We keep getting asked by the people who wind transformers for switch-mode power supplies for a bare coil former with 14 pins that takes a standard ETD 29 ferrite core. They wind it, wrap the wire ends on the pins, dip them in solder, push in the two core halves, clip them and solder the lot to a board. Plan on 500,000 a year. We have machining, press work, moulding and assembly in house, and regular suppliers for toolmaking, wire, plating, springs, rubber and castings.

What it has to fit: the core's centre leg is up to 9.8 mm across, its window at least 22.0 mm across and 21.4 mm high, its back up to 30.6 x 9.8 mm, and each half 15.8 mm high. The board is 1.6 mm thick with 1.4 mm holes, two rows of seven at 5.08 mm pitch, rows 20.32 mm apart. Pins should show at least 1.5 mm through it. Our spring clips are an 8 mm strip with a 5 mm wide window. They hook onto both ends of the former, above and below, and any one hook can pull 40 N.

Board space is tight: 39 x 27 mm at most, and 45 mm high with the core in. Keep the bare former under 8.5 g. Give the winders at least 17 mm of winding width and room for leads up to 1.2 mm thick, without leads crossing the winding. It runs on 250 V mains, 3 A a pin, so I want 8 mm from any bare pin to the core. The plastic must be good for class H (180 °C) and UL 94 V-0. Each pin must hold a 20 N pull, as in IEC 60068-2-21, and people must be able to find pin 1 by eye.

---

**What the brief fixes**

The core fixes the spool from inside and outside, and the board fixes the pins. I am free to choose how the core stands, how leads reach the pins, how the pins are held, and what carries the clips. Three loads matter: 20 N pulling a pin out, 40 N on one clip hook, and the heat of soldering and service.

**1. Stand the core upright, its back along the pin rows**

- Lying flat, the closed core covers 31.6 x 30.6 mm, over the 27 mm limit.
- On edge with its axis level, pin rows along the axis would bridge the winding space and stop the wire being wound. Rows across the axis make the base over 31 mm both ways, again too wide.
- Upright, the back is only 9.8 mm across and stands between the rows. The former is 34.6 x 24 mm, and the core's top is 41.8 mm above the board.

**2. A spool that never holds the core apart**

- The spool is 21.0 mm long in a window of at least 21.4 mm, so the ground faces of the core always meet.
- The flanges are 21.6 mm across in 22.0 mm, and 0.9 mm thick at the middle. That leaves 19.2 mm between them, or 18.7 mm of straight tube between the corner radii.
- The bore is 10.0 mm at its waist for the 9.8 mm leg. It opens at 0.5° both ways to 10.18 mm. Drafted one way only, it would reach 10.37 mm and thin the 11.8 mm tube to 0.72 mm; this way the wall stays above 0.8 mm.

**3. Frames that guide the core and carry the clips**

- A frame at each end is 31 x 10.2 mm inside, 0.2 mm clear of the core's back on each side. Beside the flanges it is open for the outer legs.
- The long walls run on past the end walls as posts. These leave 9.2 mm for the 8 mm clip.
- Each end wall has a catch 4.2 mm wide and 0.9 mm proud, which enters the clip's 5 mm window. The clip rides over a slope and hooks behind a flat.
- The upper frame is the weaker one, as its long walls are 5 mm high against 12 mm below. At the flange's rim, with 40 N shared by two walls, 20 N x 8 mm / (1.05 x 5² / 6 mm³) gives about 37 MPa. At 3 mm high instead of 5, it would be about 100 MPa.
- The flange's rim makes a notch under each wall, so a 0.5 mm cove blends it. I estimate 55 MPa there.

**4. Lead paths from tube to pin**

- The lower flange has a comb of five slots and six fingers toward each row. The slots are 1.7 to 1.8 mm wide, for leads of 1.2 mm.
- The three inner slots end 6.4 mm from the middle plane, so the centre one comes within 0.5 mm of the tube and serves the first layer. The outer two end at 8.9 mm, for later layers. A lead from a layer that ends at the lower flange can then drop out without crossing the winding.
- With a plain upper flange, a lead that ends there would have to come down over the winding. Two slots toward each row let it rise, turn out and come down outside the rim to the comb, at most 21.6 + 2 x 1.2 = 24.0 mm across. Each is over 3 mm long, room for two leads of 1.2 mm.
- These slots end 6.8 mm from the middle plane, clear of the frame's wall. A lead from the first layer therefore steps out under the flange, and the layer over it stops one turn short, at 18.7 - 1.2 = 17.5 mm.
- Fingers are thickened by 0.7 mm below the disc. Slot roots and the rim are rounded 0.2 mm to spare the enamel.
- Below the comb, each pin has its own block, with channels of at least 2 mm between blocks at their sides. A continuous bar would block the leads and add about 1.5 g (12 gaps x 74 mm³ x 1.65 mg/mm³), which takes the former to 9.0 g.

**5. Keep the pins away from the core**

- The lower long walls reach 12 mm below the spool, well under the core's back. From a bare pin the path runs 4.6 mm under the block and wall, then 6.7 mm up to the ferrite: about 11.3 mm. With the core 1 mm low it is still 10.3 mm.
- A soldered wrap of 1.2 mm wire cuts that to about 9.1 mm. Walls of 10 mm would leave only 7.1 mm there.
- An end pin has a shorter way, round the outer end of its post. With the core low, that is 1.5 mm to the block's edge, then 6.1 mm across and 5.7 mm up: 1.5 + √(6.1² + 5.7²) = 9.8 mm. A wrap cuts it to about 8.6 mm.
- Four corner feet lift the blocks 3.5 mm off the board, which leaves that length of pin for the wrap and its solder.

**6. Mould the pins in**

- Pressing a row at a time would spare the moulding cycle the loading of 14 pins for every former. But a hole of 0.76 mm, tight enough to grip, would be stretched by 0.04 / 0.76 = 5%, and this brittle resin breaks at under 2%. So the body is moulded round the pins.
- The pin is 0.8 mm square. Its diagonal of 1.13 mm enters a 1.4 mm hole, and its corners bite the wrap. It is 12 mm long: 4.7 in the block, 3.5 to the board and 3.8 beyond.
- The serration ends 1.2 mm below the block, which gives the tool smooth pin to seal round. The wrap still has 2.3 mm of it.
- Three pairs of barbs, 0.08 mm proud, bear on 6 x 0.08 x 0.8 mm = 0.38 mm² of plastic. A pull of 20 N presses on it with about 52 MPa. Friction adds a reserve, and the pin's flats stop it turning.

**7. Materials**

- The body is PPS-GF40, which is V-0 and bears 180 °C. PBT-GF30 moulds easily but bears only about 130 °C in service.
- The pins are phosphor bronze with a tin finish. Copper conducts better but bends more easily, and the gain is small: 7.3 mm of bronze at 0.54 mm² is about 1.5 mΩ, or 13 mW at 3 A.

**Making the pieces**

- **Body:** injection moulding round the 14 pins. Two mould halves open along the tube and form the bore and frames; the half below the base holds the pins by their free length. Two slides, one toward each row, form the winding space, comb, upper slots and blocks. The main faces along each pull have 0.5° of draft. Each catch sits at the edge of its wall next to the spool, so a slide forms its flat and a mould half its slope, with no undercut. The gate must stay out of the winding space.
- **Pin:** stamping from 1.0 x 0.8 mm wire run lengthwise. One outline through the 0.8 mm thickness gives points, serration and barbs; the widest barb, 0.96 mm, lies within the wire. Nickel and tin follow.
- **Bought in:** wire, pellets and plating. Core, clips and winding wire are added by the customer.

**Assembly**

1. Load 14 pins into the tool, tails first.
2. Mould the body round them, remove the gate, and check for flash on the tube and pins and for unfilled fingers.
3. Gauge pin positions and tails, and try the bore and frames with a core gauge.
4. Pack in trays that keep the pins straight.

**Check against the brief**

| Target | Verdict |
|---|---|
| 14 pins on the given grid, 1.4 mm holes | Met by the nominal sizes |
| 1.5 mm through the board | Met: 2.2 mm |
| ETD 29 core | Met: 0.2 mm on the leg's diameter, 0.4 mm on window width and height, 0.4 mm on the back each way |
| Clip fits | Met in width: 9.2 mm between posts, 4.2 mm catch. Not shown in length: with the core 1 mm low, its top lies 0.7 mm below the upper end walls, and the clip may press on them instead. Work out its span and bow from its drawing, and lower those walls if need be |
| 40 N on a hook | To be tested hot. The resin bears roughly 110 MPa at 100 °C, but less at 180 °C, and the clip never lets go. Before release, set the 55 MPa at the cove against the supplier's creep data for 180 °C; if they allow less, the upper long walls must be higher or thicker |
| 39 x 27 mm, 45 mm high | Met: 34.6 x 24 mm, 41.8 mm high with the core centred. The posts have 2.2 mm to grow at each end |
| Under 8.5 g | Met: 7.5 g, or about 7.9 g with the lower posts 2.2 mm further out |
| 17 mm winding width | Met: 18.7 mm at the tube, and 17.5 mm for a layer that stops short of a 1.2 mm lead |
| 1.2 mm leads, none crossing the winding | Met: slots from 1.7 mm in both flanges. A lead drops out at the lower flange, or rises through the upper one and comes down outside the rim; at 24.0 mm across it stays within the base |
| 250 V, 8 mm from pin to core | Met from pin to ferrite: with the core low, 9.8 mm at an end pin and 10.3 mm at the others. A soldered wrap of 1.2 mm wire leaves about 8.6 mm and 9.1 mm. Missed at the end pins, to which a metal clip on the core comes nearer. The posts must reach further out to screen the clip, by a length to be worked out from its drawing. Check both wrap and clip on a wound sample. The clip's strip under the core takes its thickness and any bow off the 9.1 mm, so check that 8 mm is left there too |
| 3 A a pin | Met by the sum: 13 mW |
| 180 °C, V-0 | Met by the choice of resin |
| Solder dip | Open: the feet end 3.5 mm below the blocks, so a level bath that covers the wraps reaches them too, and PPS melts at about 280 °C. Ask the winders how hot and how deep they dip; unless each row can go in at a tilt, the feet must change |
| 20 N pull | To be tested, also after heat ageing; the 52 MPa at the barbs is a sum. The plastic shrinks onto the pins as it cools, and this resin is brittle, so look for cracked blocks too |
| Pin 1 found by eye | Met: a chamfer on the lower frame's post, seen at an angle because the upper frame hides it from straight above |
| 500,000 a year | Suits moulding and stamping. With the pins moulded in, 14 x 500,000 = 7 million a year go into the tool, and how they are loaded is still to be settled |

**Still open:** the mark is no key, so the former also fits the board turned half round, which can put the mains on the wrong winding. The buyer must say whether a pin may be cut off as a key.

**Trade-off I accept:** the blocks are 3 mm thick beside walls of about 1 mm, so they cool last and may sink a little.

The model below still has the shorter posts. That holds up its release, as the longer ones guard against shock.

design.py (build123d, millimetres) builds the pieces and their assembly, and ends with product, the parts list, where each made piece names the folder of its shop programs. Its other words: bodies: what moves as one, the first standing still; joins: how the copies of a body hold; order: each copy with the way it comes from, and how far; part_of: the larger machine; yearly: how many are made in a year; spec: the ratings, loads, sizes and flows of such a product.

FILE: design.py
"""Vertical 14-pin coil former for an ETD 29/16/10 ferrite core. The pin rows run along y."""
from math import radians, tan

from build123d import *


DRAFT, EDGE_R, CORNER_R = 0.5, 0.2, 0.25

# Pins, on the 2.54 board grid of IEC 60097
PINS_A_ROW, PITCH, ROWS_APART = 7, 5.08, 20.32
PIN_SIDE, PIN_TAIL, PIN_BURIED = 0.8, 3.8, 4.7  # square; the tail stands below the feet
POINT_LONG, POINT_WIDE = 0.3, 0.5
TEETH, TOOTH_PITCH, TOOTH_DEEP = 12, 0.5, 0.06  # they end short of the block, where the tool seals round the pin
BARBS, BARB_HIGH, BARB_PITCH, BARB_RAMP = 3, 0.08, 1, 0.5

# Spool, an ETD 29 bobbin: leg 9.5, window 22.0 across and 21.4 high
BORE, TUBE_D = 10, 11.8  # the bore at its narrowest
FLANGE_D, FLANGE_THICK, SPOOL_LONG = 21.6, 0.9, 21

SLOT_WIDE, SLOT_PITCH, SLOT_DEPTHS = 1.6, 3.4, (3.1, 5.6, 5.6, 5.6, 3.1)
UPPER_SLOT_X = 6.8  # the upper flange's slots end here, clear of the frame's long wall
COMB_WIDE, COMB_DROP, TIP_R = 18.8, 0.7, 0.6

# Frames round the backs of the ETD 29 core halves, which are 30.6 x 9.8 at most
WINDOW_WIDE, WINDOW_LONG = 10.2, 31
FRAME_WIDE, FRAME_LONG, FRAME_HIGH = 12.4, 34.6, 5
END_WALL, POST_WIDE = 0.9, 1.6
COVE_R = 0.5  # where the upper frame leaves the flange's rim and carries the clips' pull
MARK_X, MARK_Y, MARK_Z = 1.5, 1.2, 0.6  # chamfer on the corner post at pin 1
CATCH_WIDE, CATCH_LAND, CATCH_ANGLE = 4.2, 0.3, 40

# Base
BASE_WIDE, SKIRT_HIGH = 24, 12
BLOCK_WIDE, BLOCK_HIGH = 3, 6
FOOT_LONG, FOOT_HIGH = 3.7, 3.5

# Levels above the tips of the pins, and places
Z_BLOCK = PIN_TAIL + FOOT_HIGH
Z_LOWER = Z_BLOCK + SKIRT_HIGH
Z_MIDDLE = Z_LOWER + SPOOL_LONG / 2
Z_UPPER = Z_LOWER + SPOOL_LONG
PIN_LONG = Z_BLOCK + PIN_BURIED
WALL_X = (WINDOW_WIDE + FRAME_WIDE) / 4  # middle of a long wall
# Pins count anticlockwise from the mark, seen from above
ROW = [Pos(-ROWS_APART / 2, ((PINS_A_ROW - 1) / 2 - i) * PITCH) for i in range(PINS_A_ROW)]
PIN_PLACES = [Rot(Z=turn) * place for turn in (0, 180) for place in ROW]


def frame(side_high):
    """A core frame that rises from z = 0, with two posts and a catch for the spring clip at each end."""
    inner, outer, tip = WINDOW_LONG / 2, WINDOW_LONG / 2 + END_WALL, FRAME_LONG / 2
    with BuildPart() as walls:
        with BuildSketch():
            Rectangle(FRAME_WIDE, FRAME_LONG)
            Rectangle(WINDOW_WIDE, WINDOW_LONG, mode=Mode.SUBTRACT)
            Rectangle(FRAME_WIDE - 2 * POST_WIDE, FRAME_LONG, mode=Mode.SUBTRACT)
        extrude(amount=side_high)
        with BuildSketch(), GridLocations(0, inner + outer, 1, 2):
            Rectangle(WINDOW_WIDE, END_WALL)
        extrude(amount=FRAME_HIGH)
        inside = walls.edges().filter_by(Axis.Z).filter_by_position(Axis.Y, -inner, inner).group_by(Axis.X)
        fillet(inside[0] + inside[-1], CORNER_R)
        draft(walls.faces().filter_by(Plane.XY, reverse=True), Plane.XY, DRAFT)
        with BuildSketch(Plane.YZ):
            root = (inner + outer) / 2
            rise = (tip - root) / tan(radians(CATCH_ANGLE))
            Polygon((root, 0), (tip, 0), (tip, CATCH_LAND), (root, CATCH_LAND + rise), align=None)
            mirror(about=Plane.YZ)
        extrude(amount=CATCH_WIDE / 2, both=True)
    return walls.part


def lower_flange():
    """One half, with its comb; z = 0 is the underside of the disc. Drafted for the slide that leaves along +x."""
    with BuildPart() as flange:
        with BuildSketch():
            Circle(FLANGE_D / 2)
            Rectangle(BASE_WIDE, COMB_WIDE)
            split(bisect_by=Plane.YZ)
        extrude(amount=FLANGE_THICK)
        with Locations((WALL_X, 0, 0)):
            Box(BASE_WIDE / 2 - WALL_X, COMB_WIDE, COMB_DROP, align=(Align.MIN, Align.CENTER, Align.MAX))
        for place, deep in zip(GridLocations(0, SLOT_PITCH, 1, len(SLOT_DEPTHS)), SLOT_DEPTHS):
            with Locations(Pos(X=BASE_WIDE / 2) * place):
                Box(2 * deep, SLOT_WIDE, 2 * FLANGE_THICK, mode=Mode.SUBTRACT)
        flats = flange.faces().filter_by(Plane.XY).sort_by(Axis.Z)
        draft([flats[0], flats[-1], *flange.faces().filter_by(Plane.XZ)], Plane.YZ, DRAFT)
        fillet(flange.edges().group_by(Axis.X)[-1].group_by(Axis.Z)[-1], TIP_R)
        # The rim, the fingers and the roots of the slots are rounded to spare the wire's enamel
        top = flange.faces().sort_by(SortBy.AREA)[-1]
        roots = flange.faces().filter_by(Plane.YZ).filter_by_position(Axis.X, FRAME_WIDE / 2, BASE_WIDE / 2 - TIP_R)
        fillet(top.edges().filter_by(Axis.Y, reverse=True) + roots.edges().filter_by(Axis.Y), EDGE_R)
    return flange.part


def upper_flange():
    """One half, with two slots; z = 0 is its top. Drafted for the slide that leaves along +x."""
    with BuildPart() as flange:
        Cylinder(FLANGE_D / 2, FLANGE_THICK, align=(Align.CENTER, Align.CENTER, Align.MAX))
        split(bisect_by=Plane.YZ)
        draft(flange.faces().sort_by(Axis.Z)[0], Plane.YZ, DRAFT)
        # Each slot stands over one of the comb's and widens outward
        with BuildSketch(), GridLocations(0, 2 * SLOT_PITCH, 1, 2):
            ends = [(x, SLOT_WIDE / 2 + x * tan(radians(DRAFT))) for x in (UPPER_SLOT_X, BASE_WIDE / 2)]
            Polygon(*[(x, -y) for x, y in ends], *reversed(ends), align=None)
        extrude(amount=2 * FLANGE_THICK, both=True, mode=Mode.SUBTRACT)
        uprights = flange.edges().filter_by(Axis.Z)
        fillet(uprights.filter_by_position(Axis.X, UPPER_SLOT_X + TIP_R, FLANGE_D / 2 - EDGE_R), TIP_R)
        # The rim and the slots are rounded toward the winding, and the roots on both sides
        under = flange.faces().sort_by(Axis.Z)[0]
        roots = flange.faces().filter_by(Plane.YZ).filter_by_position(Axis.X, FRAME_WIDE / 2, FLANGE_D / 2)
        fillet(under.edges().filter_by(Axis.Y, reverse=True) + roots.edges().filter_by(Axis.Y), EDGE_R)
    return flange.part


def coves():
    """Blend the upper flange's rim into the undersides of the long walls; z = 0 is the flange's top."""
    with BuildPart() as blends:
        with BuildSketch(Plane.XZ), Locations((FLANGE_D / 2 + COVE_R, -COVE_R)):
            Rectangle(2 * COVE_R, COVE_R, align=(Align.MAX, Align.MIN))
            Circle(COVE_R, mode=Mode.SUBTRACT)
        revolve()
        with BuildSketch():
            Rectangle(FRAME_WIDE, FRAME_LONG)
            Rectangle(WINDOW_WIDE, FRAME_LONG, mode=Mode.SUBTRACT)
        extrude(amount=-COVE_R, mode=Mode.INTERSECT)
    return blends.part


def pin_block():
    """Stands out from the long wall along +x; z = 0 is its underside."""
    with BuildPart() as block:
        with Locations((WALL_X, 0, 0)):
            Box(BASE_WIDE / 2 - WALL_X, BLOCK_WIDE, BLOCK_HIGH, align=(Align.MIN, Align.CENTER, Align.MIN))
        draft([block.faces().sort_by(Axis.Z)[-1], *block.faces().filter_by(Plane.XZ)], Plane.YZ.offset(WALL_X), DRAFT)
        fillet(block.edges() - block.faces().sort_by(Axis.X)[0].edges(), EDGE_R)
    return block.part


def make_body():
    with BuildPart() as body:
        # Flanges and tube
        add(Pos(Z=Z_LOWER) * lower_flange())
        add(Pos(Z=Z_UPPER) * upper_flange())
        mirror(about=Plane.YZ)
        with Locations((0, 0, Z_MIDDLE)):
            Cylinder(TUBE_D / 2, SPOOL_LONG)
        fillet(body.edges(Select.LAST).filter_by(GeomType.ELLIPSE), CORNER_R)
        # Bore, right through and drafted both ways from the middle
        with BuildSketch(Plane.XZ):
            waist, mouth = BORE / 2, BORE / 2 + SPOOL_LONG / 2 * tan(radians(DRAFT))
            Polygon((0, Z_LOWER), (mouth, Z_LOWER), (waist, Z_MIDDLE), (mouth, Z_UPPER), (0, Z_UPPER), align=None)
        revolve(mode=Mode.SUBTRACT)
        # Frames; the upper one blends into its flange and has a rounded top
        add(Pos(Z=Z_UPPER) * frame(FRAME_HIGH))
        roots = body.edges().filter_by(Axis.Y).group_by(Axis.Z)[-2].filter_by_position(Axis.Y, -1, 1).sort_by(Axis.X)
        fillet([roots[0], roots[-1]], EDGE_R)
        fillet(body.edges().group_by(Axis.Z)[-1], EDGE_R)
        add(Pos(Z=Z_UPPER) * coves())
        add(Pos(Z=Z_LOWER) * Rot(X=180) * frame(SKIRT_HIGH + FOOT_HIGH))
        # Two rows of pin blocks
        with Locations((0, 0, Z_BLOCK)), PolarLocations(0, 2), GridLocations(0, PITCH, 1, PINS_A_ROW):
            add(pin_block())
        fillet(body.edges(Select.NEW).filter_by_position(Axis.Z, Z_BLOCK + EDGE_R, Z_LOWER), CORNER_R)
        # Below the blocks, the long walls are cut away between the four feet
        with BuildSketch(Plane.YZ), Locations((0, PIN_TAIL)):
            Trapezoid(FRAME_LONG - 2 * FOOT_LONG, FOOT_HIGH, 90 - DRAFT, align=(Align.CENTER, Align.MIN))
        extrude(amount=FRAME_WIDE, both=True, mode=Mode.SUBTRACT)
        # Pin 1 mark: a facet across the post's upper corner
        corner = Vector(-FRAME_WIDE / 2, FRAME_LONG / 2, Z_LOWER)
        with BuildSketch(Plane(corner + (MARK_X, 0, 0), z_dir=(-1 / MARK_X, 1 / MARK_Y, 1 / MARK_Z))):
            Circle(2 * POST_WIDE)
        extrude(amount=MARK_Z, mode=Mode.SUBTRACT)
        # The plastic is moulded round the buried ends of the pins
        with Locations(*PIN_PLACES):
            add(make_pin(), mode=Mode.SUBTRACT)
    return body.part


def pin_side():
    """One side of the pin as (z, half width), from the tip to the buried end."""
    half, flank = PIN_SIDE / 2, TOOTH_PITCH / 4
    side = [(0, POINT_WIDE / 2), (POINT_LONG, half)]
    for i in range(1, TEETH + 1):
        z = i * TOOTH_PITCH
        side += [(z - flank, half), (z, half - TOOTH_DEEP), (z + flank, half)]
    # The square shoulder of each barb holds against a pull
    for i in range(BARBS, 0, -1):
        z = PIN_LONG - i * BARB_PITCH
        side += [(z, half), (z, half + BARB_HIGH), (z + BARB_RAMP, half)]
    return side + [(PIN_LONG - POINT_LONG, half), (PIN_LONG, POINT_WIDE / 2)]


def make_pin():
    with BuildPart() as pin:
        with BuildSketch(Plane.YZ):
            Polygon((0, 0), *[(y, z) for z, y in pin_side()], (0, PIN_LONG), align=None)
            mirror(about=Plane.YZ)
        extrude(amount=PIN_SIDE / 2, both=True)
    return pin.part


if __name__ == "__main__":
    body, pin = make_body(), make_pin()
    assembly = Compound(children=[
        Location() * body,  # Body-1
        *[place * pin for place in PIN_PLACES],  # Pin
    ])

PINS = [f"Pin-{i + 1}" for i in range(len(PIN_PLACES))]
product = {
    "name": "Vertical 14-pin coil former, ETD 29",
    "yearly": 500000,
    "part_of": "switch-mode transformer",
    "pieces": {
        "Body": {"folder": "body", "material": "PPS-GF40", "finish": "black plastic"},
        "Pin": {"folder": "pin", "material": "phosphor bronze", "finish": "tin"},
    },
    "bodies": {"former": ["Body-1", *PINS]},
    "joins": [[name, "Body-1", "overmould"] for name in PINS],
    "order": [
        # The pins stand in the tool before the body is moulded round them
        {"put": PINS},
        {"put": ["Body-1"], "from": [0, 0, 1], "travel": 2 * FOOT_HIGH},
    ],
    "spec": {
        "size": [BASE_WIDE, FRAME_LONG, Z_UPPER + FRAME_HIGH], "grams": 7.5,
        "volts": 250, "amps": 3, "hz": 100000,
        "mates": [["Body-1", "ETD bobbin 29"], ["Pin-1", "board grid 5.08 x 20.32"]],
        "loads": [
            {"on": "Pin-1", "newtons": 20, "way": [0, 0, -1]},  # pull on a pin, IEC 60068-2-21
            {"on": "Body-1", "newtons": 40, "way": [0, 0, 1], "at": [0, -FRAME_LONG / 2, Z_UPPER]},  # a clip on its catch
        ],
    },
}
